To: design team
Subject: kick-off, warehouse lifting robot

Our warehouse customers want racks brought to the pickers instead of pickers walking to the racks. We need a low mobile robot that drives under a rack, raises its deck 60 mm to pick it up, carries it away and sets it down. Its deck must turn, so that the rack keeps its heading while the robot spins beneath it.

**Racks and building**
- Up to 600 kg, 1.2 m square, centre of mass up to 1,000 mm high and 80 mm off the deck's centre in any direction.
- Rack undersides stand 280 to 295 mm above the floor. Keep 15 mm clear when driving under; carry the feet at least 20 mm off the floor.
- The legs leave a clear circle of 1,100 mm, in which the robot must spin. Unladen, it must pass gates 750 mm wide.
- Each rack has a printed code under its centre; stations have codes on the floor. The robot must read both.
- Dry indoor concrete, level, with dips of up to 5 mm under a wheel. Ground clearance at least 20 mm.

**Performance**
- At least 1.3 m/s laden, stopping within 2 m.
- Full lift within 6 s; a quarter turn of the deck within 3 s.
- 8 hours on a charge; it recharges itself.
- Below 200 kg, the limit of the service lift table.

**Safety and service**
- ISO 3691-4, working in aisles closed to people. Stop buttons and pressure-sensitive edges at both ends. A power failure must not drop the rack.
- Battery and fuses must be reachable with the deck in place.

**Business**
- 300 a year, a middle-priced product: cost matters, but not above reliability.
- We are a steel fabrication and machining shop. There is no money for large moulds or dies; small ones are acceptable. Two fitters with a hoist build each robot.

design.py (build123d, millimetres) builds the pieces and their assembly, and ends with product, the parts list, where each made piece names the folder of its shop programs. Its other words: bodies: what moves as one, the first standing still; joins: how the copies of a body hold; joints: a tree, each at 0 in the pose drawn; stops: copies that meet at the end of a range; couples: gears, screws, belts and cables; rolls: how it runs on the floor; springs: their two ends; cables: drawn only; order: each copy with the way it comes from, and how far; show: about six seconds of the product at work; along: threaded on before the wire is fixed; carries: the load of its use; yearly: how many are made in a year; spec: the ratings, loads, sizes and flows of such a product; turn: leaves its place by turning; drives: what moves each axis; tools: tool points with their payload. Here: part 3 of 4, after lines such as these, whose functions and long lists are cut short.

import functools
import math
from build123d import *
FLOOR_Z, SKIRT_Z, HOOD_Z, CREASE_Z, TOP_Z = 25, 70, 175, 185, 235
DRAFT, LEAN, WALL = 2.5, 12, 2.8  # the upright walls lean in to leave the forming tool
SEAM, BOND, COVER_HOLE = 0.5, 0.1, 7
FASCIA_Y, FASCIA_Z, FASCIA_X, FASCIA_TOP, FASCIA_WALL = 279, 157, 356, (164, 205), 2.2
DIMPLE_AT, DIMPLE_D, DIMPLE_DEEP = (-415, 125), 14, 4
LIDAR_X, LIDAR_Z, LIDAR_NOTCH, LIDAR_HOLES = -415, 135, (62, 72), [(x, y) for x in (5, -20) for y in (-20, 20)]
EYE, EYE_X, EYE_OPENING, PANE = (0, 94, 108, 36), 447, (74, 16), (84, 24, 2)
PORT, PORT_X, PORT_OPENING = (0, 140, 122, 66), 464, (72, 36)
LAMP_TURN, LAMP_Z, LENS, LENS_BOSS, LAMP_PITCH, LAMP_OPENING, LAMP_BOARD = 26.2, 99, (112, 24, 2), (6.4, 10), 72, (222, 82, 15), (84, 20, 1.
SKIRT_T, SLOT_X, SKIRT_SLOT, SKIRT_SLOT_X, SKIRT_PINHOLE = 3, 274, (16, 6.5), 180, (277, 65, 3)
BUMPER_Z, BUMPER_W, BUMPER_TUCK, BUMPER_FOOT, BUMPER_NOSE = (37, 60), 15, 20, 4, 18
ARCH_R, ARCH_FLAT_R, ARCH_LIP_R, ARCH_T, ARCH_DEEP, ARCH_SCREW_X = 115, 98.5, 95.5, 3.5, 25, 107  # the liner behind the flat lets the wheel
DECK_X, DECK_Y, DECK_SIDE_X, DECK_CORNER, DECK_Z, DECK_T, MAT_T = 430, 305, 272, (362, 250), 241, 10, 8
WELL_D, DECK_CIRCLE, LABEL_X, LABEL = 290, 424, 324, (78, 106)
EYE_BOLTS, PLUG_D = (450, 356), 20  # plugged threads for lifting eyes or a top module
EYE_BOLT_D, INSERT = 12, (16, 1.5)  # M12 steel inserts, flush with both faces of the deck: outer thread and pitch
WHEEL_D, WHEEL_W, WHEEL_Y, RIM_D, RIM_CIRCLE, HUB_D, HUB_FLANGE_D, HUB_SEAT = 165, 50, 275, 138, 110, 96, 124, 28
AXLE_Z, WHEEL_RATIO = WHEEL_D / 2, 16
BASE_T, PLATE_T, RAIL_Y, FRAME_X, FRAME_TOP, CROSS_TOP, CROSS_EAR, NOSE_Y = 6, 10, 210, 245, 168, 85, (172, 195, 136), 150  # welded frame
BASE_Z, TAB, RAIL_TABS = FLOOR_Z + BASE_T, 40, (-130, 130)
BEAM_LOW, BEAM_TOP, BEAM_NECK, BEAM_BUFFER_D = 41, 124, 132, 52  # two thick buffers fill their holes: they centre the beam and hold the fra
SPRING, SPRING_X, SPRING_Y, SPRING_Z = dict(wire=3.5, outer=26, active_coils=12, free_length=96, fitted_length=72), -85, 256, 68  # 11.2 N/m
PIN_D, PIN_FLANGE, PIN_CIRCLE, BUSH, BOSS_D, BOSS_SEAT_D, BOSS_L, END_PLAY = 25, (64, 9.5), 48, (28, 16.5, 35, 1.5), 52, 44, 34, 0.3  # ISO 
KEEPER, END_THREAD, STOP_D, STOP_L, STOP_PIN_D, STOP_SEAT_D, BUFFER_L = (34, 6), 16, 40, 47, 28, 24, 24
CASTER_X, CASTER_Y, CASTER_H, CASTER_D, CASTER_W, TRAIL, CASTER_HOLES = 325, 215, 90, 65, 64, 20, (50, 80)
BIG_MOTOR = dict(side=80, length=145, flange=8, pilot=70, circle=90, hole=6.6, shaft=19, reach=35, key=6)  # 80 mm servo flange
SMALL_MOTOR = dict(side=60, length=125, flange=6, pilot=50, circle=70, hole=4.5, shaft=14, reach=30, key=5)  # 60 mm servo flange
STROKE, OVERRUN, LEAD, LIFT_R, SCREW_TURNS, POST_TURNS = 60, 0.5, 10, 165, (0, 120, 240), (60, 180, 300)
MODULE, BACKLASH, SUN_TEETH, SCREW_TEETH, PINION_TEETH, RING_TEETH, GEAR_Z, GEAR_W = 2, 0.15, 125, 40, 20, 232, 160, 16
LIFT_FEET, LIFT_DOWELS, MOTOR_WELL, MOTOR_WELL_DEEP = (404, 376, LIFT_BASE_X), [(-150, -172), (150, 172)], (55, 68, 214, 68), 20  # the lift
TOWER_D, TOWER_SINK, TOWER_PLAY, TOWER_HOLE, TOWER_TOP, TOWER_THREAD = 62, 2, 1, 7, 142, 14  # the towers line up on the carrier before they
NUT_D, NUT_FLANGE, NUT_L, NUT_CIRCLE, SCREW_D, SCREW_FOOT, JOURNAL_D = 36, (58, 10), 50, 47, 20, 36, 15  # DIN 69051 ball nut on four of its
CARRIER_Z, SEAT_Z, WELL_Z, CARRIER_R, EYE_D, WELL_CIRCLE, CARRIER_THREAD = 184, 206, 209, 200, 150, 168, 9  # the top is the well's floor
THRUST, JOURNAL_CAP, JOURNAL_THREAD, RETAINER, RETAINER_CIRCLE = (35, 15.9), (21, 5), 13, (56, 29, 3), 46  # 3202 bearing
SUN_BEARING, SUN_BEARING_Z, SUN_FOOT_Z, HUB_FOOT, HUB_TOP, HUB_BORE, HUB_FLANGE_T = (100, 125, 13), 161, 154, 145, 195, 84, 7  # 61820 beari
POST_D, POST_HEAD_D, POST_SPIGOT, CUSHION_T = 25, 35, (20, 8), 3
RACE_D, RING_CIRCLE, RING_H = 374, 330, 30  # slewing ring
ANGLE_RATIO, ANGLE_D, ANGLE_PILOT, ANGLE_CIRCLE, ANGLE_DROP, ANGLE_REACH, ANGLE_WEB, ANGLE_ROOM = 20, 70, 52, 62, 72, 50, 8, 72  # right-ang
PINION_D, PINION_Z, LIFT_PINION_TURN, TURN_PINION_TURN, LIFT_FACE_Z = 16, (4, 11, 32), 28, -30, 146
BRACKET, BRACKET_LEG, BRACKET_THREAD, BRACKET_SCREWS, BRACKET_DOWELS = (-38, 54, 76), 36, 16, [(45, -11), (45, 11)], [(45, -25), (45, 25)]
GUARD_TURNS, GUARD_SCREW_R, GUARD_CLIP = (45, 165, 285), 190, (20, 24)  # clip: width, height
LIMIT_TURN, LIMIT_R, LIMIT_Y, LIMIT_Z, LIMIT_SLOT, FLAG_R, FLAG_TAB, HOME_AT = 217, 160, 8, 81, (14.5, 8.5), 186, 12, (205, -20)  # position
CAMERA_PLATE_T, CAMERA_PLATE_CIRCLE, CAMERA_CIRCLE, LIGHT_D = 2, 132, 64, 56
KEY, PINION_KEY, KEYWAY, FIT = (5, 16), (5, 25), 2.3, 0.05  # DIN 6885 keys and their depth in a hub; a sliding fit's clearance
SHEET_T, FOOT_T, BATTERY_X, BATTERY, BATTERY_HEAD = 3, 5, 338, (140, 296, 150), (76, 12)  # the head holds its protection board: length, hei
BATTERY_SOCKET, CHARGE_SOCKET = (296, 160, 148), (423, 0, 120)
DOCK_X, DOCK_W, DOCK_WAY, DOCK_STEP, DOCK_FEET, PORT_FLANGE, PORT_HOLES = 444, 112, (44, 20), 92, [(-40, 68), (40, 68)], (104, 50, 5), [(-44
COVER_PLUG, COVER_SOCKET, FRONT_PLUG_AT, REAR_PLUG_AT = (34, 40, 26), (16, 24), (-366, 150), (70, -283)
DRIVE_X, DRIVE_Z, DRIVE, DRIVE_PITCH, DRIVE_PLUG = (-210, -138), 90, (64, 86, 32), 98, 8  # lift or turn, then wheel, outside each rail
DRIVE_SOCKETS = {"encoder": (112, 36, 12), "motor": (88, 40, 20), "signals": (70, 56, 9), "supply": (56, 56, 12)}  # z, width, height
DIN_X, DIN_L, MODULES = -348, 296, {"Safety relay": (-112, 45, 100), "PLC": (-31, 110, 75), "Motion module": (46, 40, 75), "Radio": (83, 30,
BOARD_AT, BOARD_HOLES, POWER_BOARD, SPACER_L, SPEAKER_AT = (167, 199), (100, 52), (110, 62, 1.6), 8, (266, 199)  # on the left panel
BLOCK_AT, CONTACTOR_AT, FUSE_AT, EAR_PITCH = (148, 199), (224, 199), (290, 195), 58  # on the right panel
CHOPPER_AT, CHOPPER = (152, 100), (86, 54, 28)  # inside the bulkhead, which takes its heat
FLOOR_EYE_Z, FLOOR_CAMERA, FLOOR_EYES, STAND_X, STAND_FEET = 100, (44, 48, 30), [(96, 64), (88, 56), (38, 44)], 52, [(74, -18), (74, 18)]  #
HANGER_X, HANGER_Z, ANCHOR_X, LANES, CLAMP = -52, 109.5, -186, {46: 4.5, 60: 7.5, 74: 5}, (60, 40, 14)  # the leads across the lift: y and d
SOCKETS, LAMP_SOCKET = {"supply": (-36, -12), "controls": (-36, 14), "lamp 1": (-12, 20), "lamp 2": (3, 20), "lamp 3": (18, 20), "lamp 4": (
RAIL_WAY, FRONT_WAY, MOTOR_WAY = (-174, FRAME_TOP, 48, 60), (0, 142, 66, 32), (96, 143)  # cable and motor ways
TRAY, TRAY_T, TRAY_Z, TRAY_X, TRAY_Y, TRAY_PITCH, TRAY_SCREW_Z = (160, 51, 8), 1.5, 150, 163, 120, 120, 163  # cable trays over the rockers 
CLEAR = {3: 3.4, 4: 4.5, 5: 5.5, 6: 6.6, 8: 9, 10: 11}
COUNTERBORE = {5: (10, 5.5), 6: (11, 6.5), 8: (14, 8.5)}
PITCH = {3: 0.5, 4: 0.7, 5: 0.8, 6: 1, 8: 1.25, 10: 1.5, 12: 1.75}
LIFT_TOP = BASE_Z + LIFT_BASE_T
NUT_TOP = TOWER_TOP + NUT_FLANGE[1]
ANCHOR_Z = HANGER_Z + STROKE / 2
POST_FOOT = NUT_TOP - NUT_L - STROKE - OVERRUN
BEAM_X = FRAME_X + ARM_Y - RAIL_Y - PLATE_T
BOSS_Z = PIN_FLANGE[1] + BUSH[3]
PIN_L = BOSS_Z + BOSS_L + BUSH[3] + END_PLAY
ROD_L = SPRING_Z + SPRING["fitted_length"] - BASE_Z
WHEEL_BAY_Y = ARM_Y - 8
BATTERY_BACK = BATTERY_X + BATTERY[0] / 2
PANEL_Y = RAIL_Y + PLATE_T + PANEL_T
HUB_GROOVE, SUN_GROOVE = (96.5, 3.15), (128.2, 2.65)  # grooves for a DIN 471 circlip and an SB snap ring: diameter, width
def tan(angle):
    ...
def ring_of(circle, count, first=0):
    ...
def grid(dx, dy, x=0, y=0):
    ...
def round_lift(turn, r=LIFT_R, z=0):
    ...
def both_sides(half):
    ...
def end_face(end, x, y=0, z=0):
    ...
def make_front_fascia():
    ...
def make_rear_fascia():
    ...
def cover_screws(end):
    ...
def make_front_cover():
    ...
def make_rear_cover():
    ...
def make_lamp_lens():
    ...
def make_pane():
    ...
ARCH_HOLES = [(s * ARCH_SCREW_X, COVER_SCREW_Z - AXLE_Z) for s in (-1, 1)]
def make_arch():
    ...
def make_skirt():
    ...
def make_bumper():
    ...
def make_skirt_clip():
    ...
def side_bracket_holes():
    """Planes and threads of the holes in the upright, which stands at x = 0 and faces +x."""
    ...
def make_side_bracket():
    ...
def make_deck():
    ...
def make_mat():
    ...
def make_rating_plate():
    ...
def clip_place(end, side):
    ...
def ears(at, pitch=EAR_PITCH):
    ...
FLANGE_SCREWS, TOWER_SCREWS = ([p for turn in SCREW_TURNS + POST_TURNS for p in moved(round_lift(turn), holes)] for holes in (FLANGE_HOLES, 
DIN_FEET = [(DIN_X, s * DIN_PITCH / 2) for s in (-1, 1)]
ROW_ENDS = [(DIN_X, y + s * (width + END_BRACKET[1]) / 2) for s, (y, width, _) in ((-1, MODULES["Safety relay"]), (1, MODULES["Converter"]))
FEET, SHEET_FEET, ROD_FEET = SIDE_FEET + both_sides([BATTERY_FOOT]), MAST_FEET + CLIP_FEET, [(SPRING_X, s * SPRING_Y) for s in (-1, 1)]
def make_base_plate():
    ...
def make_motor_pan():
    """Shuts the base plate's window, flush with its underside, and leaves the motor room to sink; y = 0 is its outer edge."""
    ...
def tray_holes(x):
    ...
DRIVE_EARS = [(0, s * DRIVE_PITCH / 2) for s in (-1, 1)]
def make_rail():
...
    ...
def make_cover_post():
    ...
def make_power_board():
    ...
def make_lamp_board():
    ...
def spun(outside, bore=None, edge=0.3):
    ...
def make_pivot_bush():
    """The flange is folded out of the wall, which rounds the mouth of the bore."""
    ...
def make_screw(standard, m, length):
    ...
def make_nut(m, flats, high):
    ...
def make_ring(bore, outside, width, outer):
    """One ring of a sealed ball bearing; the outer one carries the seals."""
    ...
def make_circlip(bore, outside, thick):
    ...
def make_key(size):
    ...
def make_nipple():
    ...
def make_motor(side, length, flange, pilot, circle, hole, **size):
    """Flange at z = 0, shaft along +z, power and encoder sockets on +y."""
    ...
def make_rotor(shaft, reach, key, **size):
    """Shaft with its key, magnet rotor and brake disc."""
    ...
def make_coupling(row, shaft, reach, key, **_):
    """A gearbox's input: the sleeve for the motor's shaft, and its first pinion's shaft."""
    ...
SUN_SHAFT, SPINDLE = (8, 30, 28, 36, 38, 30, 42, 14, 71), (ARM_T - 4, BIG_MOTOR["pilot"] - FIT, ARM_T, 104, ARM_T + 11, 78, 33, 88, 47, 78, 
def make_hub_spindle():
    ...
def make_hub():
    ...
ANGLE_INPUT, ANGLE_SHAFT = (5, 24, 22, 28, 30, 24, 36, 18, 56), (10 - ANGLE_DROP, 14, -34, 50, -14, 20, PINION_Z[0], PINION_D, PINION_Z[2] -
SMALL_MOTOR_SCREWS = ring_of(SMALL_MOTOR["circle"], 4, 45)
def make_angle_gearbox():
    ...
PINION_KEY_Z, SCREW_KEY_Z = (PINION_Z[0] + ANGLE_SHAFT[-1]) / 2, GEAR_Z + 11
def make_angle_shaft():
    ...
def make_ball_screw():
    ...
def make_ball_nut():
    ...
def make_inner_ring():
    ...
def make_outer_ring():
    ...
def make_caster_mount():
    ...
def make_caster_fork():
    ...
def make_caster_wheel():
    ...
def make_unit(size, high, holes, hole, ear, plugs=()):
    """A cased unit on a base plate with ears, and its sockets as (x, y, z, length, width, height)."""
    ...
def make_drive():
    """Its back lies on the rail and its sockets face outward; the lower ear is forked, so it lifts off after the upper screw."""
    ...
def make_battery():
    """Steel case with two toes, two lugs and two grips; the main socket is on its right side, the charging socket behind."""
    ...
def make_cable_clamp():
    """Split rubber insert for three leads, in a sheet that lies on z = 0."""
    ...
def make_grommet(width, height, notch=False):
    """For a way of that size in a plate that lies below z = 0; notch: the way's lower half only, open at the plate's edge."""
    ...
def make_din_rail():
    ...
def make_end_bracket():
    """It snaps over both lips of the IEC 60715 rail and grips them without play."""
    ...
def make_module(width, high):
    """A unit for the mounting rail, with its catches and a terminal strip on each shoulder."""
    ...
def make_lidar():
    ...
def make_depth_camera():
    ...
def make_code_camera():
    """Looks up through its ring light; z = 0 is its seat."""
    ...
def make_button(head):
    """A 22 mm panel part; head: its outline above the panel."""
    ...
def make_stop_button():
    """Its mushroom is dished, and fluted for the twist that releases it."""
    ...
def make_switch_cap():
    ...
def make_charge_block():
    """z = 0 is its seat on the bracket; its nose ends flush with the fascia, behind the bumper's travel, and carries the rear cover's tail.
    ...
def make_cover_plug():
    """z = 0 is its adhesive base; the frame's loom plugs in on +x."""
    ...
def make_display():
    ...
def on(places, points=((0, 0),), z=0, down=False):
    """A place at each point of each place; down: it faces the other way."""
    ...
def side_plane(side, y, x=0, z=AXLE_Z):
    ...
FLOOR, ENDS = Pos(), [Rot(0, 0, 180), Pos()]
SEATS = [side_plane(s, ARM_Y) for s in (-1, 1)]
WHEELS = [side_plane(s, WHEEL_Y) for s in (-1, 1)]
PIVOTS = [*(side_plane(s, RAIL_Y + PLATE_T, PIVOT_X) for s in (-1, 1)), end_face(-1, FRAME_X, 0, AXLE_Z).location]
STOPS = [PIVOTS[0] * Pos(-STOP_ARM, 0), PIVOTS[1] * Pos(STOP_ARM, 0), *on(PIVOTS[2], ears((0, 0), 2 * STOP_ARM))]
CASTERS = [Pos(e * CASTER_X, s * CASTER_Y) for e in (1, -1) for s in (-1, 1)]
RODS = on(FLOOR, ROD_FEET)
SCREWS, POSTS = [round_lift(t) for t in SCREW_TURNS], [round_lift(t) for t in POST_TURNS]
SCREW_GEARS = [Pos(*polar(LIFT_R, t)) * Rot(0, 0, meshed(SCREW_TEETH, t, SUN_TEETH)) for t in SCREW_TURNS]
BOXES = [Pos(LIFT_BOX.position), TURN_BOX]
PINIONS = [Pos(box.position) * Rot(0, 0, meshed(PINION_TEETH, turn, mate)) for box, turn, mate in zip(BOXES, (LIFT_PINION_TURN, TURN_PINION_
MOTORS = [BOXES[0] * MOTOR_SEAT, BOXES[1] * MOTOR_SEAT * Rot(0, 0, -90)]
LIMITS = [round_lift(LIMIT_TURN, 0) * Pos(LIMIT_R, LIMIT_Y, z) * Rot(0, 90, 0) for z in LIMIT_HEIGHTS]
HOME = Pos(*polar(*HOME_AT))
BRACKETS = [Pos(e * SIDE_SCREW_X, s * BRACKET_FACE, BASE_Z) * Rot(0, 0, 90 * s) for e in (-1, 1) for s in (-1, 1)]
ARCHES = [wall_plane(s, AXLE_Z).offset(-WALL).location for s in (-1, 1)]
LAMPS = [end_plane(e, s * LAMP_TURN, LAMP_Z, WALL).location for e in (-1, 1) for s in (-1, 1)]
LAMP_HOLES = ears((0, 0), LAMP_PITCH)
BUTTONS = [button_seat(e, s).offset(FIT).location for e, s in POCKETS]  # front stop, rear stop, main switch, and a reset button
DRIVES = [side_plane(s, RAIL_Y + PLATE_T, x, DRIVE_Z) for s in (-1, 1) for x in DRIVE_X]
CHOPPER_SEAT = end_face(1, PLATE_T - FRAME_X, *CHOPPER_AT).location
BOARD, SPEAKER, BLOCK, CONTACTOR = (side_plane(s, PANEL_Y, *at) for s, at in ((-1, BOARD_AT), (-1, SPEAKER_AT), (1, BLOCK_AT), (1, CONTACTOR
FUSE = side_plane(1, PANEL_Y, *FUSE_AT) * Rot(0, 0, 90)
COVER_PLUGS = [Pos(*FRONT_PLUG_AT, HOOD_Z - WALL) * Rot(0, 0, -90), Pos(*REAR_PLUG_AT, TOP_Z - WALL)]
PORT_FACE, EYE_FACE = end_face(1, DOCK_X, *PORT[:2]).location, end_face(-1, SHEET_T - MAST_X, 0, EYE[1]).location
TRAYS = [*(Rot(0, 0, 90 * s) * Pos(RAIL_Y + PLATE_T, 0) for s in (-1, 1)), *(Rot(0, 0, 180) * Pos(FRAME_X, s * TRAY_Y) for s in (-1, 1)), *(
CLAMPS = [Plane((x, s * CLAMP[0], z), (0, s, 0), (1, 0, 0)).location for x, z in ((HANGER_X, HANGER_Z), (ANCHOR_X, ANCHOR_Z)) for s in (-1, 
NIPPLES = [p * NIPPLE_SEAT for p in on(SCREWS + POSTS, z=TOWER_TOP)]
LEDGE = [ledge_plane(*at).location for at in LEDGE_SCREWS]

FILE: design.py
if __name__ == "__main__":
    def copies(piece, places):
        return [place * piece for place in places]

    def cap(m, length, places):
        return copies(make_screw("ISO4762", m, length), places)

    def button(m, length, places):
        return copies(make_screw("ISO7380", m, length), places)

    def sunk(m, length, places):
        return copies(make_screw("ISO10642", m, length), places)

    assembly = Compound(children=[
        Pos(0, 0, FLOOR_Z) * make_base_plate(),  # Base plate-1
        *copies(make_rail(), [Plane.XZ.offset(y).location for y in (RAIL_Y, -RAIL_Y - PLATE_T)]),  # Side rail
        end_face(-1, FRAME_X - PLATE_T).location * make_bulkhead(),  # Bulkhead-1
        end_face(1, FRAME_X - PLATE_T).location * make_cross_member(),  # Cross member-1
        *copies(make_motor_pan(), [Rot(0, 0, turn) * Pos(0, WHEEL_BAY_Y, FLOOR_Z) for turn in (180, 0)]),  # Motor pan
        *copies(make_pivot_pin(), PIVOTS),  # Pivot pin
        *cap(6, 18, on(PIVOTS, ring_of(PIN_CIRCLE, 4, 45), -PLATE_T, True)),  # Pin screw, thread lock
        *copies(make_keeper(), on(PIVOTS, z=PIN_L) + on(POSTS, z=POST_FOOT, down=True) + on(RODS, z=BASE_Z + ROD_L)),  # Keeper
        *sunk(8, 20, on(PIVOTS, z=PIN_L + KEEPER[1]) + on(POSTS, z=POST_FOOT - KEEPER[1], down=True)),  # Keeper screw, thread lock
        *copies(make_stop_pin(), STOPS),  # Stop pin
        *copies(spun((-BUFFER_L, STOP_D, 0), (-BUFFER_L, STOP_PIN_D + FIT, 0)), on(STOPS[:2], z=STOP_L)),  # Stop buffer
        *copies(spun((-BUFFER_L, BEAM_BUFFER_D, 0), (-BUFFER_L, STOP_PIN_D + FIT, 0), 1), on(STOPS[2:], z=STOP_L)),  # Beam buffer
        SEATS[0] * make_left_rocker(),  # Left rocker-1
        SEATS[1] * make_right_rocker(),  # Right rocker-1
        *copies(make_spring_lug(), on(RODS, z=SPRING_Z - BASE_T)),  # Spring lug
        *copies(make_spring_rod(), on(RODS, z=BASE_Z)),  # Spring rod
        *sunk(6, 16, on(RODS, z=FLOOR_Z, down=True)),  # Rod screw, thread lock
        *copies(make_rocker_spring(), on(RODS, z=SPRING_Z)),  # Rocker spring
        *sunk(8, 30, on(RODS, z=BASE_Z + ROD_L + KEEPER[1])),  # Spring screw, thread lock
        end_face(-1, BEAM_X, 0, AXLE_Z).location * make_beam(),  # Beam-1
        *copies(make_pivot_boss(), on(PIVOTS, z=BOSS_Z)),  # Pivot boss
        *copies(make_pivot_bush(), on(PIVOTS, z=BOSS_Z) + on(PIVOTS, z=BOSS_Z + BOSS_L, down=True)),  # Pivot bush
        *copies(make_caster_pad(), [c * Pos(0, 0, CASTER_H) * Rot(0, 0, 180 * (c.position.X < 0)) for c in CASTERS]),  # Caster pad
        *copies(make_caster_mount(), CASTERS),  # Caster mount
        *copies(make_caster_fork(), CASTERS),  # Caster fork
        *copies(make_caster_wheel(), [c * Pos(TRAIL, 0, CASTER_D / 2) * Rot(90, 0, 0) for c in CASTERS]),  # Caster wheel
        *cap(8, 14, on(CASTERS, grid(*CASTER_HOLES), CASTER_H - 6, True)),  # Caster screw, thread lock
        *copies(make_hub_spindle(), SEATS),  # Hub gearbox spindle
        *copies(make_coupling(SUN_SHAFT, **BIG_MOTOR), SEATS),  # Hub gearbox input
        *copies(make_hub(), SEATS),  # Hub gearbox output
        *cap(6, 16, on(SEATS, GEARBOX_SCREWS, COUNTERBORE[6][1], True)),  # Hub gearbox screw, thread lock
        *copies(make_motor(**BIG_MOTOR), SEATS),  # Wheel motor
        *copies(make_rotor(**BIG_MOTOR), SEATS),  # Wheel motor rotor
        *cap(6, 20, on(SEATS, MOTOR_SCREWS, -BIG_MOTOR["flange"], True)),  # Wheel motor screw, thread lock
        *copies(make_rim(), WHEELS),  # Rim
        *copies(make_tyre(), WHEELS),  # Tyre
        *cap(6, 25, on(WHEELS, RIM_SCREWS, WHEEL_W - COUNTERBORE[6][1])),  # Rim screw, thread lock
        Pos(0, 0, BASE_Z) * make_lift_base(),  # Lift base-1
        *copies(spun((0, 6, 16), edge=0.6), on(FLOOR, LIFT_DOWELS, FLOOR_Z + 0.5) + on(LIFT_BOX, BRACKET_DOWELS, CARRIER_Z - LIFT_FACE_Z - 9)),  # Dowel
        *cap(6, 35, on(FLOOR, grid(*LIFT_FEET), LIFT_TOP)),  # Lift base screw
        *copies(make_tower(), on(SCREWS + POSTS, z=LIFT_TOP - TOWER_SINK)),  # Tower
        *cap(6, 40, on(FLOOR, TOWER_SCREWS, BASE_Z, True)),  # Tower screw
        *copies(make_ball_nut(), on(SCREWS, z=TOWER_TOP)),  # Ball nut
        *copies(make_guide_bush(), on(POSTS, z=TOWER_TOP)),  # Guide bush
        *cap(6, 20, on(FLOOR, FLANGE_SCREWS, NUT_TOP)),  # Flange screw
        *copies(make_nipple(), NIPPLES),  # Grease nipple
        *copies(make_ball_screw(), SCREW_GEARS),  # Ball screw
        *copies(make_key(KEY), on(SCREW_GEARS, [(JOURNAL_D / 2 - 3, 0)], SCREW_KEY_Z)),  # Key
        *copies(make_key(PINION_KEY), on(PINIONS, [(PINION_D / 2 - 3, 0)], PINION_KEY_Z)),  # Pinion key
        *copies(make_screw_gear(), on(SCREW_GEARS, z=GEAR_Z)),  # Screw gear
        *copies(make_ring(JOURNAL_D, *THRUST, False), on(SCREWS, z=CARRIER_Z)),  # Screw bearing inner
        *copies(make_ring(JOURNAL_D, *THRUST, True), on(SCREWS, z=CARRIER_Z)),  # Screw bearing outer
        *copies(make_journal_cap(), on(SCREWS, z=CARRIER_Z + THRUST[1])),  # Journal cap
        *sunk(6, 16, on(SCREWS, z=CARRIER_Z + THRUST[1] + JOURNAL_CAP[1])),  # Journal screw, thread lock
        *copies(make_retainer(), on(SCREWS, z=CARRIER_Z - RETAINER[2])),  # Bearing retainer
        *button(4, 10, on(FLOOR, RETAINER_SCREWS, CARRIER_Z - RETAINER[2], True)),  # Retainer screw, thread lock
        *copies(make_guide_post(), on(POSTS, z=CARRIER_Z)),  # Guide post
        *copies(spun((0, KEEPER[0] - 1, CUSHION_T), (0, POST_D, CUSHION_T)), on(POSTS, z=NUT_TOP + OVERRUN) + on(POSTS, z=POST_FOOT)),  # Lift buffer
        *cap(8, 20, on(POSTS, z=SEAT_Z - COUNTERBORE[8][1])),  # Post screw
        Pos(0, 0, CARRIER_Z) * make_carrier(),  # Carrier-1
        Pos(0, 0, CARRIER_Z) * make_gear_hub(),  # Gear hub-1
        *cap(5, 25, on(FLOOR, WELL_SCREWS, WELL_Z - COUNTERBORE[5][1])),  # Well screw
        Pos(0, 0, SUN_BEARING_Z) * make_ring(*SUN_BEARING, False),  # Gear bearing inner-1
        Pos(0, 0, SUN_BEARING_Z) * make_ring(*SUN_BEARING, True),  # Gear bearing outer-1
        Pos(0, 0, SUN_BEARING_Z) * make_circlip(HUB_GROOVE[0], 107, 3),  # Hub circlip-1
        Pos(0, 0, SUN_BEARING_Z) * make_circlip(120.5, SUN_GROOVE[0], 2.5),  # Gear circlip-1
        Pos(0, 0, GEAR_Z) * make_central_gear(),  # Central gear-1
        LIFT_BOX * make_gearbox_bracket(),  # Gearbox bracket-1
        *cap(6, 30, on(LIFT_BOX, BRACKET_SCREWS, SEAT_Z - LIFT_FACE_Z - COUNTERBORE[6][1])),  # Bracket screw
        *copies(make_angle_gearbox(), BOXES),  # Angle gearbox
        *copies(make_coupling(ANGLE_INPUT, **SMALL_MOTOR), MOTORS),  # Angle gearbox input
        *copies(make_angle_shaft(), PINIONS),  # Angle gearbox output
        *button(5, 16, on(BOXES, ANGLE_SCREWS, ANGLE_WEB)),  # Angle gearbox screw
        *copies(make_motor(**SMALL_MOTOR), MOTORS),  # Axis motor
        *copies(make_rotor(**SMALL_MOTOR), MOTORS),  # Axis motor rotor
        *cap(4, 16, on(MOTORS, SMALL_MOTOR_SCREWS, -SMALL_MOTOR["flange"], True)),  # Axis motor screw
        *copies(make_pinion(), PINIONS),  # Pinion
        *copies(spun((0, 22, 2), (0, 5.3, 2), 0.1), on(PINIONS, z=PINION_Z[2])),  # End washer
        *button(5, 12, on(PINIONS, z=PINION_Z[2] + 2)),  # Pinion screw, thread lock
        Pos(0, 0, SEAT_Z) * make_inner_ring(),  # Slewing ring inner-1
        Pos(0, 0, SEAT_Z) * make_outer_ring(),  # Slewing ring outer-1
        *cap(8, 35, on(FLOOR, RING_SCREWS, SEAT_Z + RING_H - COUNTERBORE[8][1])),  # Ring screw
        make_lift_guard(),  # Lift guard-1
        *copies(make_guard_clip(), [round_lift(turn, 0, CARRIER_Z) for turn in GUARD_TURNS]),  # Guard clip
        *cap(5, 10, on(FLOOR, GUARD_SCREWS, CARRIER_Z - SHEET_T, True)),  # Guard screw
        Pos(0, 0, HUB_TOP) * make_camera_plate(),  # Camera plate-1
        Pos(0, 0, HUB_TOP) * make_code_camera(),  # Rack camera-1
        *button(3, 8, on(FLOOR, ring_of(CAMERA_CIRCLE, 4, 45), HUB_TOP + CAMERA_PLATE_T)),  # Rack camera screw, thread lock
        *button(4, 10, on(FLOOR, ring_of(CAMERA_PLATE_CIRCLE, 4, 45), HUB_TOP + CAMERA_PLATE_T)),  # Camera plate screw, thread lock
        round_lift(LIMIT_TURN, LIMIT_R, LIFT_TOP) * make_limit_bracket(),  # Switch bracket-1
        round_lift(LIMIT_TURN, FLAG_R, CARRIER_Z) * make_flag(),  # Switch flag-1
        *copies(spun((-45, 8, 0)), on(LIMITS, z=FLAG_R - LIMIT_R - 1.5) + on(HOME, z=DECK_Z - RING_H - 1.5)),  # Proximity switch
        *copies(make_nut(8, 13, 4), LIMITS + on(LIMITS, z=-SHEET_T, down=True) + on(HOME, z=CARRIER_Z, down=True)),  # Switch nut
        make_camera_stand(),  # Camera stand-1
        *cap(5, 16, on(FLOOR, STAND_FEET, LIFT_TOP + FOOT_T)),  # Stand screw, thread lock
        Pos(0, 0, FLOOR_EYE_Z) * make_unit(FLOOR_CAMERA[:2], FLOOR_CAMERA[2], ears((0, 0)), CLEAR[5], SHEET_T, [(-20, 14, 20, 10, 14, 14)]),  # Floor camera-1
        make_cable_hanger(),  # Cable hanger-1
        *cap(4, 10, on(FLOOR, HANGER_FEET, HUB_FOOT - SHEET_T, True)),  # Hanger screw, thread lock
        *copies(make_cable_anchor(), ANCHORS),  # Cable anchor
        *cap(5, 10, on(ANCHORS, ANCHOR_HOLES, SHEET_T)),  # Anchor screw, thread lock
        *copies(make_cable_clamp(), CLAMPS),  # Lead grommet
        *cap(5, 10, on(FLOOR, LIMIT_FEET, LIFT_TOP + SHEET_T) + on(FLOOR, ears((0, 0)), FLOOR_EYE_Z + SHEET_T) + on(FLOOR, FLAG_FEET, CARRIER_Z - SHEET_T, True)),  # Sensor screw, thread lock
        Pos(0, 0, DECK_Z) * make_deck(),  # Deck-1
        Pos(0, 0, DECK_Z + DECK_T) * make_mat(),  # Deck mat-1
        Pos(LABEL_X, 0, DECK_Z + DECK_T) * make_rating_plate(),  # Rating plate-1
        *copies(spun((0, INSERT[0], DECK_T), (0, EYE_BOLT_D, DECK_T)), on(FLOOR, grid(*EYE_BOLTS), DECK_Z)),  # Deck insert
        *copies(spun((2 - DECK_T, EYE_BOLT_D + 0.6, 0, PLUG_D, MAT_T), edge=0.8), on(FLOOR, grid(*EYE_BOLTS), DECK_Z + DECK_T)),  # Deck plug
        *button(10, 25, on(FLOOR, ring_of(DECK_CIRCLE, 8), DECK_Z + DECK_T)),  # Deck screw, thread lock
        make_battery(),  # Battery-1
        *cap(5, 10, on(FLOOR, FEET, BASE_Z + FOOT_T)),  # Foot screw, thread lock
        *copies(make_drive(), DRIVES),  # Servo drive
        CHOPPER_SEAT * make_unit(CHOPPER[:2], CHOPPER[2], ears((0, 0), DRIVE_PITCH), CLEAR[4], SHEET_T, [(CHOPPER[0] / 2 - 15, CHOPPER[1] / 2, CHOPPER[2] / 2, 24, 12, 24)]),  # Brake chopper-1
        *cap(4, 10, on(DRIVES, DRIVE_EARS, SHEET_T) + on(CHOPPER_SEAT, ears((0, 0), DRIVE_PITCH), SHEET_T)),  # Drive screw, thread lock
        Pos(DIN_X, 0, BASE_Z) * make_din_rail(),  # Mounting rail-1
        *button(5, 6, on(FLOOR, DIN_FEET, BASE_Z + 1)),  # Rail screw, thread lock
        Pos(DIN_X, MODULES["PLC"][0], BASE_Z) * make_module(*MODULES["PLC"][1:]),  # PLC-1
        Pos(DIN_X, MODULES["Motion module"][0], BASE_Z) * make_module(*MODULES["Motion module"][1:]),  # Motion module-1
        Pos(DIN_X, MODULES["Safety relay"][0], BASE_Z) * make_module(*MODULES["Safety relay"][1:]),  # Safety relay-1
        Pos(DIN_X, MODULES["Radio"][0], BASE_Z) * make_module(*MODULES["Radio"][1:]),  # Radio-1
        Pos(DIN_X, MODULES["Converter"][0], BASE_Z) * make_module(*MODULES["Converter"][1:]),  # Converter-1
        *copies(make_end_bracket(), on(FLOOR, ROW_ENDS, BASE_Z)),  # End bracket
        *cap(5, 8, on(FLOOR, SHEET_FEET, BASE_Z + SHEET_T)),  # Base screw, nylon patch
        *copies(make_rear_panel(), [Plane.XZ.offset(y).location for y in (RAIL_Y + PLATE_T, -PANEL_Y)]),  # Rear panel
        FUSE * make_unit((44, 26), 30, ears((0, 0)), CLEAR[4], SHEET_T, [(x, 0, 30, 12, 24, 20) for x in (-17, 17)]),  # Main fuse-1
        CONTACTOR * make_unit((44, 46), 52, ears((0, 0)), CLEAR[4], SHEET_T, [(x, 13, 30, 12, 14, 14) for x in (-24, 24)]),  # Contactor-1
        BLOCK * make_unit((44, 40), 38, ears((0, 0)), CLEAR[4], SHEET_T),  # Distribution block-1
        SPEAKER * make_unit((44, 50), 20, ears((0, 0)), CLEAR[4], SHEET_T),  # Speaker-1
        *cap(4, 8, on([FUSE, CONTACTOR, BLOCK, SPEAKER], ears((0, 0)), SHEET_T)),  # Holder screw, nylon patch
        *copies(spun((0, 6, SPACER_L), (0, 3.2, SPACER_L), 0.1), on(BOARD, grid(*BOARD_HOLES))),  # Board spacer
        BOARD * Pos(0, 0, SPACER_L) * make_power_board(),  # Distribution board-1
        *cap(3, 16, on(BOARD, grid(*BOARD_HOLES), SPACER_L + POWER_BOARD[2])),  # Board screw
        *copies(make_cable_tray(), TRAYS),  # Cable tray
        *button(5, 12, [p * end_face(1, TRAY_T, y, z).location for p in TRAYS for y, z in tray_holes(0)]),  # Tray screw, thread lock
        *copies(make_grommet(*RAIL_WAY[2:], True), [side_plane(s, RAIL_Y + PLATE_T, *RAIL_WAY[:2]) for s in (-1, 1)]),  # Rail grommet
        end_face(-1, FRAME_X, *FRONT_WAY[:2]).location * make_grommet(*FRONT_WAY[2:]),  # Bulkhead grommet-1
        make_mast(),  # Sensor bracket-1
        Pos(LIDAR_X, 0, LIDAR_Z) * make_lidar(),  # Lidar-1
        EYE_FACE * make_depth_camera(),  # Obstacle camera-1
        *button(4, 10, on(Pos(LIDAR_X, 0), LIDAR_HOLES, LIDAR_Z - SHEET_T, True) + on(EYE_FACE, ears((0, 0), 45), -SHEET_T, True)),  # Lidar and camera screw, nylon patch
        *copies(make_cover_post(), on(FLOOR, both_sides([DIMPLE_AT]), BASE_Z)),  # Cover post
        *sunk(5, 16, on(FLOOR, both_sides([DIMPLE_AT]), FLOOR_Z, True)),  # Cover post screw, thread lock
        *copies(make_side_bracket(), BRACKETS),  # Side bracket
        *copies(make_skirt(), ENDS),  # Skirt
        *copies(make_skirt_clip(), [clip_place(e, s) for e in (-1, 1) for s in (-1, 1)]),  # Skirt clip
        *copies(make_bumper(), on(ENDS, z=sum(BUMPER_Z) / 2)),  # Bumper
        *button(5, 8, [b * plane.location * Pos(0, 0, SKIRT_T) for b in BRACKETS for plane, _ in side_bracket_holes()[2:4]]),  # Skirt screw, thread lock
        make_front_cover(),  # Front cover-1
        make_rear_cover(),  # Rear cover-1
        *button(5, 8, [p.location for e in (-1, 1) for p in cover_screws(e)] + on(FLOOR, both_sides([DIMPLE_AT]), HOOD_Z - DIMPLE_DEEP)),  # Cover screw, nylon patch
        make_front_fascia(),  # Front fascia-1
        make_rear_fascia(),  # Rear fascia-1
        *button(4, 12, LEDGE),  # Fascia screw
        *copies(make_nut(4, 7, 5), on(LEDGE, z=-WALL - BOND - FASCIA_WALL, down=True)),  # Fascia nut
        *copies(make_arch(), ARCHES),  # Wheel arch
        *sunk(4, 8, on(ARCHES, ARCH_HOLES, ARCH_T)),  # Arch screw, nylon patch
        *copies(make_lamp_lens(), LAMPS),  # Lamp window
        *copies(make_lamp_board(), on(LAMPS, z=-LENS_BOSS[1] - LAMP_BOARD[2])),  # Lamp board
        *copies(make_screw("TAPPING", 2.9, 9.5), on(LAMPS, LAMP_HOLES, -LENS_BOSS[1] - LAMP_BOARD[2], True)),  # Lamp screw
        end_face(-1, EYE_X, *EYE[:2]).location * make_pane(),  # Camera window-1
        *copies(make_stop_button(), BUTTONS[:2]),  # Stop button
        BUTTONS[2] * make_button([(14.5, 0), (14.5, 3), (13.5, 4), (10, 4), (10, 8.5), (0, 8.5)]),  # Key switch-1
        BUTTONS[2] * make_switch_cap(),  # Switch cap-1
        BUTTONS[3] * make_button([(12.5, 0), (12.5, 1), (11.5, 2), (8, 2), (8, 1.5), (0, 1.5)]),  # Reset button-1
        *copies(make_nut(22, 25, 4), on(BUTTONS, z=-FASCIA_WALL - FIT, down=True)),  # Panel nut
        make_dock_bracket(),  # Dock bracket-1
        PORT_FACE * make_charge_block(),  # Charging contacts-1
        *cap(5, 10, on(PORT_FACE, PORT_HOLES, PORT_FLANGE[2]) + on(end_face(1, BATTERY_BACK).location, DOCK_FEET, FOOT_T)),  # Dock screw, thread lock
        *copies(make_cover_plug(), COVER_PLUGS),  # Cover connector
        make_display(),  # Battery display-1
    ])


# ---- The product
def each(name, first, last=None):
    """Copies first to last; with one number, the first so many."""
    return [f"{name}-{k}" for k in (range(first, last + 1) if last else range(1, first + 1))]


def one(k, *names):
    return [f"{name}-{k}" for name in names]


def share(name, count, k):
    return each(name, count * (k - 1) + 1, count * k)


def put(names, way, travel=60):
    return {"put": [names] if isinstance(names, str) else names, "from": [round(v, 5) for v in way], "travel": travel}


def aside(name, steps, way, travel):
    return [{"group": name, "steps": steps}, put("@" + name, way, travel)]


def first(*names):
    return {"put": list(names)}


def out_of(place, way=1):
    return tuple(place.z_axis.direction * way)


def spot(place, x=0, y=0, z=0):
    return [round(v, 3) for v in (place * Pos(x, y, z)).position]


def made(name, material, finish, **more):
    return {name: {"folder": name.lower().replace(" ", "_"), "material": material, "finish": finish, **more}}


def threads(points, m, z0, z1, male=False, pitch=None, place=FLOOR):
    return [{"male": male, "d": m, "pitch": pitch or PITCH[m], "from": spot(place, x, y, z0), "to": spot(place, x, y, z1)} for x, y in points]


def bought(name, what, grams, finish="black paint", material="aluminium", screwed=None, **more):
    return {name: {"bought": what, "grams": grams, "finish": finish, "material": material, **({"threads": screwed} if screwed else {}), **more}}


def hinge(name, parent, at, axis, **more):
    return {"name": name, "type": "hinge", "on": parent, "moves": name, "at": at, "axis": axis, **more}


def couple(follows, drive, ratio, between, **more):
    return {"follows": follows, "drive": drive, "ratio": ratio, "between": between, **more}


UP, DOWN, AHEAD, BACK, LEFT, RIGHT, AXIS = (0, 0, 1), (0, 0, -1), (-1, 0, 0), (1, 0, 0), (0, -1, 0), (0, 1, 0), [(0, 0)]
HANDS, ARMS, CASTER_NAMES = ("left", "right"), ("left rocker", "right rocker", "beam"), ("rear left", "rear right", "front left", "front right")
S235, S355, FREE_CUTTING, AL, PAINT = "mild steel S235", "structural steel S355", "free-cutting steel 11SMnPb30", "aluminium 6061-T6", "dark grey paint"
WHEEL_MOTOR = "servo motor 48 V 750 W 3000 rpm 2.4 N m, 80 mm flange, with encoder and brake 3.2 N m"
AXIS_MOTOR = "servo motor 48 V 400 W 3000 rpm 1.27 N m, 60 mm flange, with encoder and brake 1.3 N m"
HUB_GEARBOX = f"planetary hub gearbox {WHEEL_RATIO}:1 with angular-contact wheel bearings and lip seal, 500 kg"
ANGLE_GEARBOX = f"right-angle planetary gearbox {ANGLE_RATIO}:1, size 70, 40 N m, tapered roller bearings for 3200 N radial"
BALL_SCREW, CASTER = f"ball screw {SCREW_D} x {LEAD} with flanged nut", "twin-wheel swivel caster 65 x 26, polyurethane on steel, 300 kg"
THRUST_BEARING, GEAR_BEARING = "double-row angular-contact ball bearing 3202-2RS", "thin-section ball bearing 61820-2RS"

SLEWING_RING = f"sealed four-point slewing ring bearing, bore {WELL_D}, {RING_TEETH} induction-hardened outside teeth of module {MODULE}"
PANEL_THREAD = threads(AXIS, 22, 0, -14, True, 1)
STANDARD = {"Pin screw, thread lock": "ISO4762 M6x18", "Keeper screw, thread lock": "ISO10642 M8x20", "Caster screw, thread lock": "ISO4762 M8x14", "Hub gearbox screw, thread lock": "ISO4762 M6x16",
            "Wheel motor screw, thread lock": "ISO4762 M6x20", "Rim screw, thread lock": "ISO4762 M6x25", "Dowel": "ISO2338 6x16", "Lift base screw": "ISO4762 M6x35", "Tower screw": "ISO4762 M6x40",
            "Flange screw": "ISO4762 M6x20", "Retainer screw, thread lock": "ISO7380 M4x10", "Post screw": "ISO4762 M8x20", "Well screw": "ISO4762 M5x25", "Bracket screw": "ISO4762 M6x30",
            "Angle gearbox screw": "ISO7380 M5x16", "Axis motor screw": "ISO4762 M4x16", "Pinion screw, thread lock": "ISO7380 M5x12", "Ring screw": "ISO4762 M8x35", "Rack camera screw, thread lock": "ISO7380 M3x8",
            "Camera plate screw, thread lock": "ISO7380 M4x10", "Switch nut": "ISO4035 M8x1", "Sensor screw, thread lock": "ISO4762 M5x10", "Deck screw, thread lock": "ISO7380 M10x25", "Foot screw, thread lock": "ISO4762 M5x10",
            "Drive screw, thread lock": "ISO4762 M4x10", "Rail screw, thread lock": "ISO7380 M5x6", "Base screw, nylon patch": "ISO4762 M5x8", "Board screw": "ISO4762 M3x16",
            "Lidar and camera screw, nylon patch": "ISO7380 M4x10", "Cover post screw, thread lock": "ISO10642 M5x16", "Skirt screw, thread lock": "ISO7380 M5x8", "Cover screw, nylon patch": "ISO7380 M5x8", "Fascia screw": "ISO7380 M4x12",
            "Fascia nut": "ISO10511 M4", "Guard screw": "ISO4762 M5x10", "Tray screw, thread lock": "ISO7380 M5x12", "Arch screw, nylon patch": "ISO10642 M4x8", "Lamp screw": "TAPPING 2.9x9.5",
            "Journal screw, thread lock": "ISO10642 M6x16", "Stand screw, thread lock": "ISO4762 M5x16", "Hanger screw, thread lock": "ISO4762 M4x10", "Anchor screw, thread lock": "ISO4762 M5x10",
            "Holder screw, nylon patch": "ISO4762 M4x8", "Dock screw, thread lock": "ISO4762 M5x10", "Rod screw, thread lock": "ISO10642 M6x16", "Spring screw, thread lock": "ISO10642 M8x30"}
ARM_PLATES, BUFFERS = ("Left rocker-1", "Right rocker-1", "Beam-1"), each("Stop buffer", 2) + each("Beam buffer", 2)
BLACK_SCREWS = ("Rim screw, thread lock", "Arch screw, nylon patch")


def arm_steps(k, plate, pads):
    """A rocker or the beam: welded, bushed, and fitted with its casters."""
    out, steps = out_of(PIVOTS[k - 1]), []
    for c in pads:
        steps += [put(one(c, "Caster mount", "Caster fork", "Caster wheel"), DOWN), put(share("Caster screw, thread lock", 4, c), DOWN, 90)]
    return [first(plate), put(f"Pivot boss-{k}", out_of(PIVOTS[k - 1], -1)), put([f"Caster pad-{c}" for c in pads], DOWN), *[put(f"Spring lug-{k}", UP)] * (k < 3),
            put(f"Pivot bush-{k}", out_of(PIVOTS[k - 1], -1)), put(f"Pivot bush-{k + 3}", out), *steps]


def wheel_steps(k):
    out, inward = out_of(SEATS[k - 1]), out_of(SEATS[k - 1], -1)
    return [put(one(k, "Hub gearbox spindle", "Hub gearbox input", "Hub gearbox output"), out), put(share("Hub gearbox screw, thread lock", 8, k), inward),
            put(one(k, "Wheel motor", "Wheel motor rotor"), inward), put(share("Wheel motor screw, thread lock", 4, k), inward, 170),
            *aside(f"{HANDS[k - 1]} tyre on its rim", [first(f"Rim-{k}"), {"put": [f"Tyre-{k}"], "in_place": "poured"}], out, 70), put(share("Rim screw, thread lock", 12, k), out)]


def hanging_steps(k, buffers, steps):
    out = out_of(PIVOTS[k - 1])
    return [put(f"Pivot pin-{k}", out), put(share("Pin screw, thread lock", 4, k), out_of(PIVOTS[k - 1], -1)), put(buffers, out), *aside(ARMS[k - 1], steps, out, 260),
            put(f"Keeper-{k}", out), put(f"Keeper screw, thread lock-{k}", out)]


def spring_steps(k):
    """While the wheel hangs, the long screw catches its thread by hand and draws the spring down."""
    return [put(f"Spring rod-{k}", UP, 120), put(f"Rod screw, thread lock-{k}", DOWN, 20), put(f"Rocker spring-{k}", UP, 90), put(f"Keeper-{k + 6}", UP), put(f"Spring screw, thread lock-{k}", UP)]


def tray_steps(k):
    out = tuple(TRAYS[k - 1].x_axis.direction)
    return [put(f"Cable tray-{k}", UP if k < 5 else out), put(share("Tray screw, thread lock", 2, k), out)]


def gearmotor_steps(k):
    back = out_of(MOTORS[k - 1], -1)
    return [first(*one(k, "Angle gearbox", "Angle gearbox input", "Angle gearbox output")), put(one(k, "Axis motor", "Axis motor rotor"), back),
            put(share("Axis motor screw", 4, k), back, 150), put(f"Pinion key-{k}", tuple(PINIONS[k - 1].x_axis.direction), 20)]


def pinion_steps(k):
    return [put(share("Angle gearbox screw", 4, k), UP), put(f"Pinion-{k}", UP), put(f"End washer-{k}", UP), put(f"Pinion screw, thread lock-{k}", UP)]


def lamp_steps(k):
    behind = out_of(LAMPS[k - 1], -1)
    return [put(f"Lamp window-{k}", out_of(LAMPS[k - 1])), put(f"Lamp board-{k}", behind, 30), put(share("Lamp screw", 2, k), behind, 20)]


def button_steps(k, name):
    return [put(name, out_of(BUTTONS[k - 1])), put(f"Panel nut-{k}", out_of(BUTTONS[k - 1], -1), 45)]


def skirt_steps(k):
    way = (AHEAD, BACK)[k - 1]
    return [*aside(f"skirt {k}", [first(f"Skirt-{k}"), put(share("Skirt clip", 2, k), (BACK, AHEAD)[k - 1]), put(f"Bumper-{k}", way, 220)], way, 400),
            put(share("Skirt screw, thread lock", 2, 2 * k - 1), LEFT), put(share("Skirt screw, thread lock", 2, 2 * k), RIGHT), put(share("Base screw, nylon patch", 2, 1 + k), UP)]


def flange_steps(k):
    return [put(share("Flange screw", 4, k), UP), put(f"Grease nipple-{k}", out_of(NIPPLES[k - 1]), 20)]


def screw_steps(k):
    """A tower with its nut, screw and gear goes into the carrier by itself, with the mesh in sight."""
    unit = [first(f"Tower-{k}"), put(one(k, "Ball nut", "Ball screw"), UP, 130), *flange_steps(k), put(f"Key-{k}", tuple(SCREW_GEARS[k - 1].x_axis.direction), 20), put(f"Screw gear-{k}", UP)]
    return [*aside(f"screw unit {k}", unit, DOWN, 80), put(f"Journal cap-{k}", UP), put(f"Journal screw, thread lock-{k}", UP)]


def guide_steps(k):
    unit = [first(f"Tower-{k + 3}"), put(f"Guide bush-{k}", UP), *flange_steps(k + 3), *aside(f"post {k}", [first(f"Guide post-{k}"), put(f"Lift buffer-{k}", DOWN, 130)], UP, 130),
            put(f"Lift buffer-{k + 3}", DOWN), put(f"Keeper-{k + 3}", DOWN), put(f"Keeper screw, thread lock-{k + 3}", DOWN)]
    return [*aside(f"guide {k}", unit, DOWN, 80), put(f"Post screw-{k}", UP)]


LIFT_BASE_STEPS = [
    first("Lift base-1"), put(each("Dowel", 2), DOWN), put(["Switch bracket-1", "Camera stand-1", *each("Cable anchor", 2)], UP), put("Floor camera-1", UP),
    put(each("Sensor screw, thread lock", 4) + each("Stand screw, thread lock", 2) + each("Anchor screw, thread lock", 4), UP), put(each("Lead grommet", 3, 4), BACK, 20),
    put(each("Proximity switch", 2), out_of(LIMITS[0])), put(each("Switch nut", 2), out_of(LIMITS[0]), 35), put(each("Switch nut", 3, 4), out_of(LIMITS[0], -1), 30)]
LIFT_STEPS = [
    first("Carrier-1"), put(each("Dowel", 3, 4), DOWN),
    *(put(one(k, "Screw bearing inner", "Screw bearing outer"), DOWN) for k in (1, 2, 3)), put(each("Bearing retainer", 3), DOWN), put(each("Retainer screw, thread lock", 9), DOWN),
    *aside("central gear", [first("Central gear-1"), put(one(1, "Gear bearing inner", "Gear bearing outer"), DOWN), put("Gear circlip-1", DOWN), put("Gear hub-1", UP), put("Hub circlip-1", DOWN)], DOWN, 60),
    put(each("Well screw", 8), UP),
    *aside("rack camera", [first("Camera plate-1"), put("Rack camera-1", DOWN), put(each("Rack camera screw, thread lock", 4), UP)], UP, 80), put(each("Camera plate screw, thread lock", 4), UP),
    *(s for k in (1, 2, 3) for s in screw_steps(k) + guide_steps(k)),
    put("Cable hanger-1", DOWN), put(each("Hanger screw, thread lock", 2), DOWN), put(each("Lead grommet", 2), AHEAD, 20),
    put("Switch flag-1", DOWN), put(each("Sensor screw, thread lock", 5, 6), DOWN), put("Proximity switch-3", DOWN), put("Switch nut-5", DOWN),
    *aside("lift gearmotor", [*gearmotor_steps(1), put("Gearbox bracket-1", UP), *pinion_steps(1)], DOWN, 160), put(each("Bracket screw", 2), UP),
    *aside("turn gearmotor", gearmotor_steps(2), DOWN, 200), *pinion_steps(2),
    *aside("guard", [first("Lift guard-1"), put(each("Guard clip", 3), DOWN)], DOWN, 210), put(each("Guard screw", 3), DOWN),
    # The towers are turned on their screws until their feet are level, and screwed to the base where the carrier holds them.
    *aside("lift base", LIFT_BASE_STEPS, DOWN, 140), put(each("Tower screw", len(TOWER_SCREWS)), DOWN),
    put(one(1, "Slewing ring inner", "Slewing ring outer"), UP), put(each("Ring screw", 12), UP)]
FRONT_STEPS = [
    first("Front cover-1"), put("Front fascia-1", BACK, 60), put("Camera window-1", AHEAD), *lamp_steps(1), *lamp_steps(2),
    *button_steps(1, "Stop button-1"), *button_steps(3, "Key switch-1"), put("Switch cap-1", out_of(BUTTONS[2])), put("Cover connector-1", DOWN)]
REAR_STEPS = [
    first("Rear cover-1"), put("Rear fascia-1", (-1, 0, -1), 90), *(s for k, p in enumerate(LEDGE, 1) for s in (put(f"Fascia screw-{k}", out_of(p)), put(f"Fascia nut-{k}", out_of(p, -1), 10))),
    put("Battery display-1", UP), put("Cover connector-2", DOWN),
    *lamp_steps(3), *lamp_steps(4), *button_steps(2, "Stop button-2"), *button_steps(4, "Reset button-1")]
BATTERY_STEPS = [first("Battery-1"), put("Dock bracket-1", BACK), put(each("Dock screw, thread lock", 3, 4), BACK), put("Charging contacts-1", BACK), put(each("Dock screw, thread lock", 2), BACK)]


def cable(d, colour, *way):
    """Straight runs through the points, with bends of 3.3 d. A body's name puts the points after it on that body."""
    body, points = "frame", []
    for item in way:
        body, points = (item, points) if isinstance(item, str) else (body, points + [(body, Vector(*item))])
    runs = [(b - a).normalized() for (_, a), (_, b) in zip(points, points[1:])]
    through = [(*points[0], runs[0])]
    for (body, p), before, after in zip(points[1:], runs, runs[1:]):
        lead = 3.3 * d * tan(before.get_angle(after) / 2)
        through += [(body, p - before * lead, before), (body, p + after * lead, after)]
    return {"d": d, "finish": f"{colour} rubber", "through": [[body, [round(v, 2) for v in p], [round(v, 4) for v in run]] for body, p, run in through + [(*points[-1], runs[-1])]]}


def from_board(socket, y):
    x, face, z = spot(BOARD, *SOCKETS[socket], SPACER_L + POWER_BOARD[2])
    return (x, face, z), (x, y, z)


def to_lamp(k, z):
    place, x = LAMPS[k - 1], LAMP_SOCKET * (-1, 1, 1, -1)[k - 1]
    behind = spot(place, x, 0, -LENS_BOSS[1] - 34)
    return (*behind[:2], z), behind, spot(place, x, 0, -LENS_BOSS[1] - LAMP_BOARD[2])


def from_button(k, up=0):
    return spot(BUTTONS[k - 1], 0, up, -38), spot(BUTTONS[k - 1], 0, up, -58)


def down_to(module, x, y, z):
    return (x, y, z), (x, y, BASE_Z + MODULES[module][2])


def up_from(module, x, y, z):
    return down_to(module, x, y, z)[::-1]


def from_battery(dx, dz, y):
    x, face, z = BATTERY_SOCKET
    return (x + dx, face, z + dz), (x + dx, y, z + dz)


def from_block(y):
    """Down into the right trays."""
    return (BLOCK_AT[0] - 14, y, BLOCK_FOOT), (BLOCK_AT[0] - 14, y, LOW_Z)


def into_drive(socket, side, x, out):
    """The last bend lies so far out from the socket."""
    return [(x, side * (DRIVE_FACE + y), DRIVE_SOCKETS[socket][0]) for y in (out, 0)]


def drop_to_drive(socket, side, x, z):
    return (x, side * (DRIVE_FACE + 20), z), *into_drive(socket, side, x, 20)


def over_rail(socket, side, y, x, to_x, out):
    """A motor's lead goes out through the rail's notch, and back to its drive in a loop that leaves the plug its stroke."""
    return (x, side * y, NOTCH_Z), (x, side * (DRIVE_FACE + out), NOTCH_Z), *into_drive(socket, side, to_x, out)


def across_lift(y):
    """From the hanger's grommet on the carrier to the anchor's on the frame, in one easy S."""
    return (HANGER_X - 8, y, HANGER_Z), "frame", (ANCHOR_X + 11, y, ANCHOR_Z)


def to_axis_drive(side, y):
    socket, lane, x, to_x, out = {60: ("motor", -216, -188, -202, 30), 74: ("encoder", -207, -179, -196, 21)}[y]
    return *across_lift(side * y), (lane, side * y, ANCHOR_Z), (lane, side * 110, ANCHOR_Z), *over_rail(socket, side, 185, x, to_x, out)


def left_lane(y, x):
    """Along the left tray, over the drives, and round to the front trays."""
    return (-85, y, LOW_Z), (-150, y, HIGH_Z), (x, y, HIGH_Z)


def right_lane(y, z, wide, x):
    """Along the right trays' outer edge, over the drives, and round to the front trays."""
    return (175, y, z), (-85, y, z), (-160, wide, HIGH_Z), (x, wide, HIGH_Z)


def front_loop(y, z):
    """A hairpin from the end of the front tray to the front cover's connector: it lets the cover rise 200, with 30 to spare."""
    x, face, _ = spot(COVER_PLUGS[0], COVER_PLUG[0] / 2 + COVER_SOCKET[0], 4)
    return (HAIRPIN[0], y, z), (*HAIRPIN, z), (x, HAIRPIN[1], z), (x, face, z)


def rear_loop(y, lane):
    """From the rear cover's connector back to the end of the rear tray: it lets the cover slide 300."""
    x, _, z = spot(COVER_PLUGS[1], COVER_PLUG[0] / 2 + COVER_SOCKET[0], 0, 9 - COVER_PLUG[2])
    return (x, y, z), (LOOP_X, y, z), (LOOP_X, lane, LOW_Z)


def on_cover(k, y, down, run):
    """A lead that stays with a cover leaves its connector beside the frame's plug, or behind if run is negative."""
    return [spot(COVER_PLUGS[k - 1], math.copysign(COVER_PLUG[0] / 2, run) + x, y, -down) for x in (0, run)]


DRIVE_FACE, DRIVE_GAP, FRONT_STRIP, REAR_STRIP = RAIL_Y + PLATE_T + DRIVE[2] + DRIVE_PLUG, sum(DRIVE_X) / 2, DIN_X - 37, DIN_X + 37
LOW_Z, MID_Z, HIGH_Z, NOTCH_Z, LOOP_X, HAIRPIN = TRAY_Z + 5, TRAY_Z + 12, TRAY_Z + 18.5, 146, 262, (-326, 45)
BUS_Y, BUS_Z, BLOCK_FOOT, CHOPPER_TOP = PANEL_Y + 30, FUSE_AT[1] + 17, BLOCK_AT[1] - 20, CHOPPER_AT[1] + CHOPPER[1] / 2 + 6
# 51.2 V rail: battery, 90 A lasting and 200 A for 3 s, through the 80 A fuse 110 mm from its socket and the contactor to the distribution block, on 16 mm2.
#   From the block a pair of 10 mm2, fused at 50 A, feeds each side's two drives, and a pair of 4 mm2, fused at 15 A, the chopper.
#   Above 62 V, 6% over the end of charge, the chopper burns what a full or cold battery refuses: 880 J a stop, 25 A at most.
#   Its fault contact opens within 0.1 s if its transistor shorts (100 J), and at 120 C; the safety relay then drops the contactor.
#   Each drive feeds one motor (wheels 20 A, 60 A peak; lift and turn 11 A, 33 A peak): an orange cable for phases and brake, a green one for the encoder.
#   The charging contacts (30 A) hang on the battery's fused rear socket, which is dead until the robot docks; its protection board reports to the PLC.
#   1536 Wh last 8.4 h at 183 W: moving 70% of the time, and half of that loaded.
# 24 V rail, ahead of the contactor: the 10 A fuse and the main switch feed the converter, 6 A, of which 2.4 A are drawn, and 1.5 A more by the four brakes.
#   The distribution board feeds the PLC and, by grey links from there, safety relay, motion module and radio. It switches the four lamps and the speaker from two outputs of the PLC.
#   Motion module: the lidar's data, obstacle camera, and the drives' CAN and logic supply. PLC: code cameras, gauge, two limit switches, home switch.
# Safety relay, on yellow cables. Inputs: both stop buttons, both bumpers, the lidar's field outputs, the contactor's mirror contact, the chopper's fault contact, the wheels' encoder pulses, reset, key.
#   Outputs: the contactor's coil and, straight to every drive, quick stop, the creep current limit, both channels of safe torque off and the brake's 24 V.
#   A stop is of category 1: the drives brake at 1 m/s2, 1.4 m from full speed (1.7 at a friction of 0.3 with the load ahead), within the lidar's field of 2 m; then torque and contactor drop and the brakes fall in.
#   Buttons and bumpers are the rated stops. The lidar is no safety scanner: full speed is for aisles that are closed to people (a restricted zone of ISO 3691-4).
#   Backward, where only the bumper guards, the relay allows 0.05 m/s and 400 N of thrust. The edge switches after 3 mm, its wired stop takes 50 ms and the ramp 1.3 mm: 6.8 of its 10.8 mm.
#   With reset held, the robot may creep away from a pressed bumper.
#   The key's third position keeps torque off and feeds the wheel brakes, so that the robot can be pushed; the battery keeps a reserve for it.
# The six leads across the lift are high-flex cables, gripped at both ends of a free span of 130.
CABLES = [
    # Battery, fuse, contactor, block, chopper
    cable(7, "red", *from_battery(-12, 0, BUS_Y), (BATTERY_SOCKET[0] - 12, BUS_Y, FUSE_AT[1] - 23)),
    cable(7, "red", (FUSE_AT[0] - 12, BUS_Y, BUS_Z), (CONTACTOR_AT[0] + 30, BUS_Y, BUS_Z)),
    cable(7, "red", (CONTACTOR_AT[0] - 30, BUS_Y, BUS_Z), (BLOCK_AT[0] + 22, BUS_Y, BUS_Z)),
    cable(7, "black", *from_battery(0, 0, 265), (250, 263, LOW_Z + 0.5), (BLOCK_AT[0] + 15, 248, LOW_Z + 0.5), (BLOCK_AT[0] + 15, 248, BLOCK_FOOT)),
    *(cable(4.5, colour, *from_block(lane), (x, lane, LOW_Z), (x, y, LOW_Z), (end, y, LOW_Z), (end, y, CHOPPER_TOP)) for colour, lane, x, y, end in (("red", 231, -171, 185, -222), ("black", 235.5, -176, 192, -214))),
    cable(3, "yellow", (-228, CHOPPER_AT[0] - CHOPPER[0] / 2, 118), (-228, 55, 118), (-228, 23, 135), (-265, 23, 135), (-300.5, 23, 148), (-300.5, -65, 148), *down_to("Safety relay", REAR_STRIP + 3, -93, 146)),
    cable(4, "yellow", (CONTACTOR_AT[0], 270, CONTACTOR_AT[1] - 23), (CONTACTOR_AT[0], 270, MID_Z), *right_lane(262.5, 159, 250, -281), (-281, 195, LOW_Z), (-281, -55, LOW_Z), (-281, -98, MID_Z), *down_to("Safety relay", REAR_STRIP, -98, MID_Z)),
    cable(4, "violet", *from_battery(14, 6, 276), (262, 276, MID_Z), (235, 266, MID_Z - 1), *right_lane(262.5, 154, 255, -286), (-286, 195, LOW_Z), (-286, 20, LOW_Z), *down_to("PLC", REAR_STRIP - 2, 20, LOW_Z)),
    *(cable(4.5, colour, (DOCK_X, y, PORT[1]), (CHARGE_SOCKET[0], y, PORT[1]), (CHARGE_SOCKET[0], y, CHARGE_SOCKET[2])) for colour, y in (("red", -10), ("black", 10))),
    # Drives: supply, stop circuit and CAN come to the front one of each side, and are linked on to its neighbour
    *(cable(5.5, colour, *from_block(lane), (x, lane, LOW_Z), (x, y, LOW_Z), *drop_to_drive("supply", -1, end, LOW_Z)) for colour, lane, x, y, end in (("red", 240.5, -263.5, -228, -227), ("black", 246, -269.5, -231, -234))),
    *(cable(5.5, colour, *from_block(lane), (x, lane, LOW_Z), *drop_to_drive("supply", 1, end, LOW_Z)) for colour, lane, x, end in (("red", 251.5, -188, -222), ("black", 257, -184, -214))),
    cable(4.5, "yellow", *up_from("Safety relay", REAR_STRIP, -114, MID_Z), (-252, -114, MID_Z), (-252, -170, LOW_Z), (-252, -222, LOW_Z), *drop_to_drive("signals", -1, -214, LOW_Z)),
    cable(4.5, "yellow", *up_from("Safety relay", REAR_STRIP, -108.5, MID_Z), (-252.5, -108.5, MID_Z), (-252.5, 235, MID_Z), *drop_to_drive("signals", 1, -229, MID_Z)),
    cable(4, "violet", *up_from("Motion module", REAR_STRIP, 32, MID_Z), (-257.5, 32, MID_Z), (-257.5, -35, LOW_Z), (-257.5, -225, LOW_Z), *drop_to_drive("signals", -1, -220, LOW_Z)),
    cable(4, "violet", *up_from("Motion module", REAR_STRIP, 46, MID_Z), (-257.5, 46, MID_Z), (-257.5, 237, MID_Z), *drop_to_drive("signals", 1, -235, MID_Z)),
    *(cable(d, colour, *into_drive(socket, s, DRIVE_GAP - half, half)[::-1], *into_drive(socket, s, DRIVE_GAP + half, half))
      for s in (-1, 1) for d, colour, socket, half in ((5.5, "red", "supply", 19), (5.5, "black", "supply", 26), (4.5, "yellow", "signals", 19), (4, "violet", "signals", 26))),
    # Motors
    *(cable(d, colour, f"{hand} rocker", (x, s * 139, 128), (x, s * y, 128), (-55, s * y, 128), "frame", (-110, s * y, 121), *over_rail(socket, s, y, *way))
      for hand, s in zip(HANDS, (-1, 1)) for d, colour, socket, x, y, way in ((9, "orange", "motor", -11, 184, (-166, -148, 34)), (5, "green", "encoder", 11, 194, (-157, -138, 21)))),
    *(cable(LANES[y], colour, "carrier", (-37, y, HANGER_Z), *to_axis_drive(1, y)) for colour, y in (("orange", 60), ("green", 74))),
    *(cable(LANES[y], colour, "carrier", (93, -13, z), (70, 0, z), (x, -y, HANGER_Z), *to_axis_drive(-1, y)) for colour, x, y, z in (("orange", 25, 60, 115), ("green", 18, 74, 137))),
    # Cameras and switches of the lift
    cable(LANES[46], "blue", "carrier", (-12, 0, 152), (-12, 0, 136), (-14, 44, 134), (-28, 46, HANGER_Z), *across_lift(46), (-196, 46, ANCHOR_Z), (-212, 14, 143), *down_to("PLC", REAR_STRIP, 14, 143)),
    cable(LANES[46], "black", "carrier", spot(HOME, z=DECK_Z - RING_H - 46.5), spot(HOME, z=149), (90, -6, 149), (62, 14, 135), (28, -46, 122), (-10, -46, HANGER_Z), *across_lift(-46), (-196, -46, ANCHOR_Z), (-212, -14, 143),
          *down_to("PLC", REAR_STRIP, -14, 143)),
    cable(4.5, "blue", (-25, 14, 120), (-43, 14, 120), (-43, 14, 66), (-120, 30, 66), (-165, 37, 95), (-195, 26, 112), (-212, 6, 133), *down_to("PLC", REAR_STRIP, 6, 133)),
    *(cable(3, "black", spot(p, z=FLAG_R - LIMIT_R - 46.5), spot(p, z=FLAG_R - LIMIT_R - 58), (-90, -76, z + 18), (-115, -38, z), (-165, -37, z + 25), (-195, -26, z + 42), (-212, y, 133),
            *down_to("PLC", REAR_STRIP, y, 133)) for p, y, z in zip(LIMITS, (-1, -6), (63, 69))),
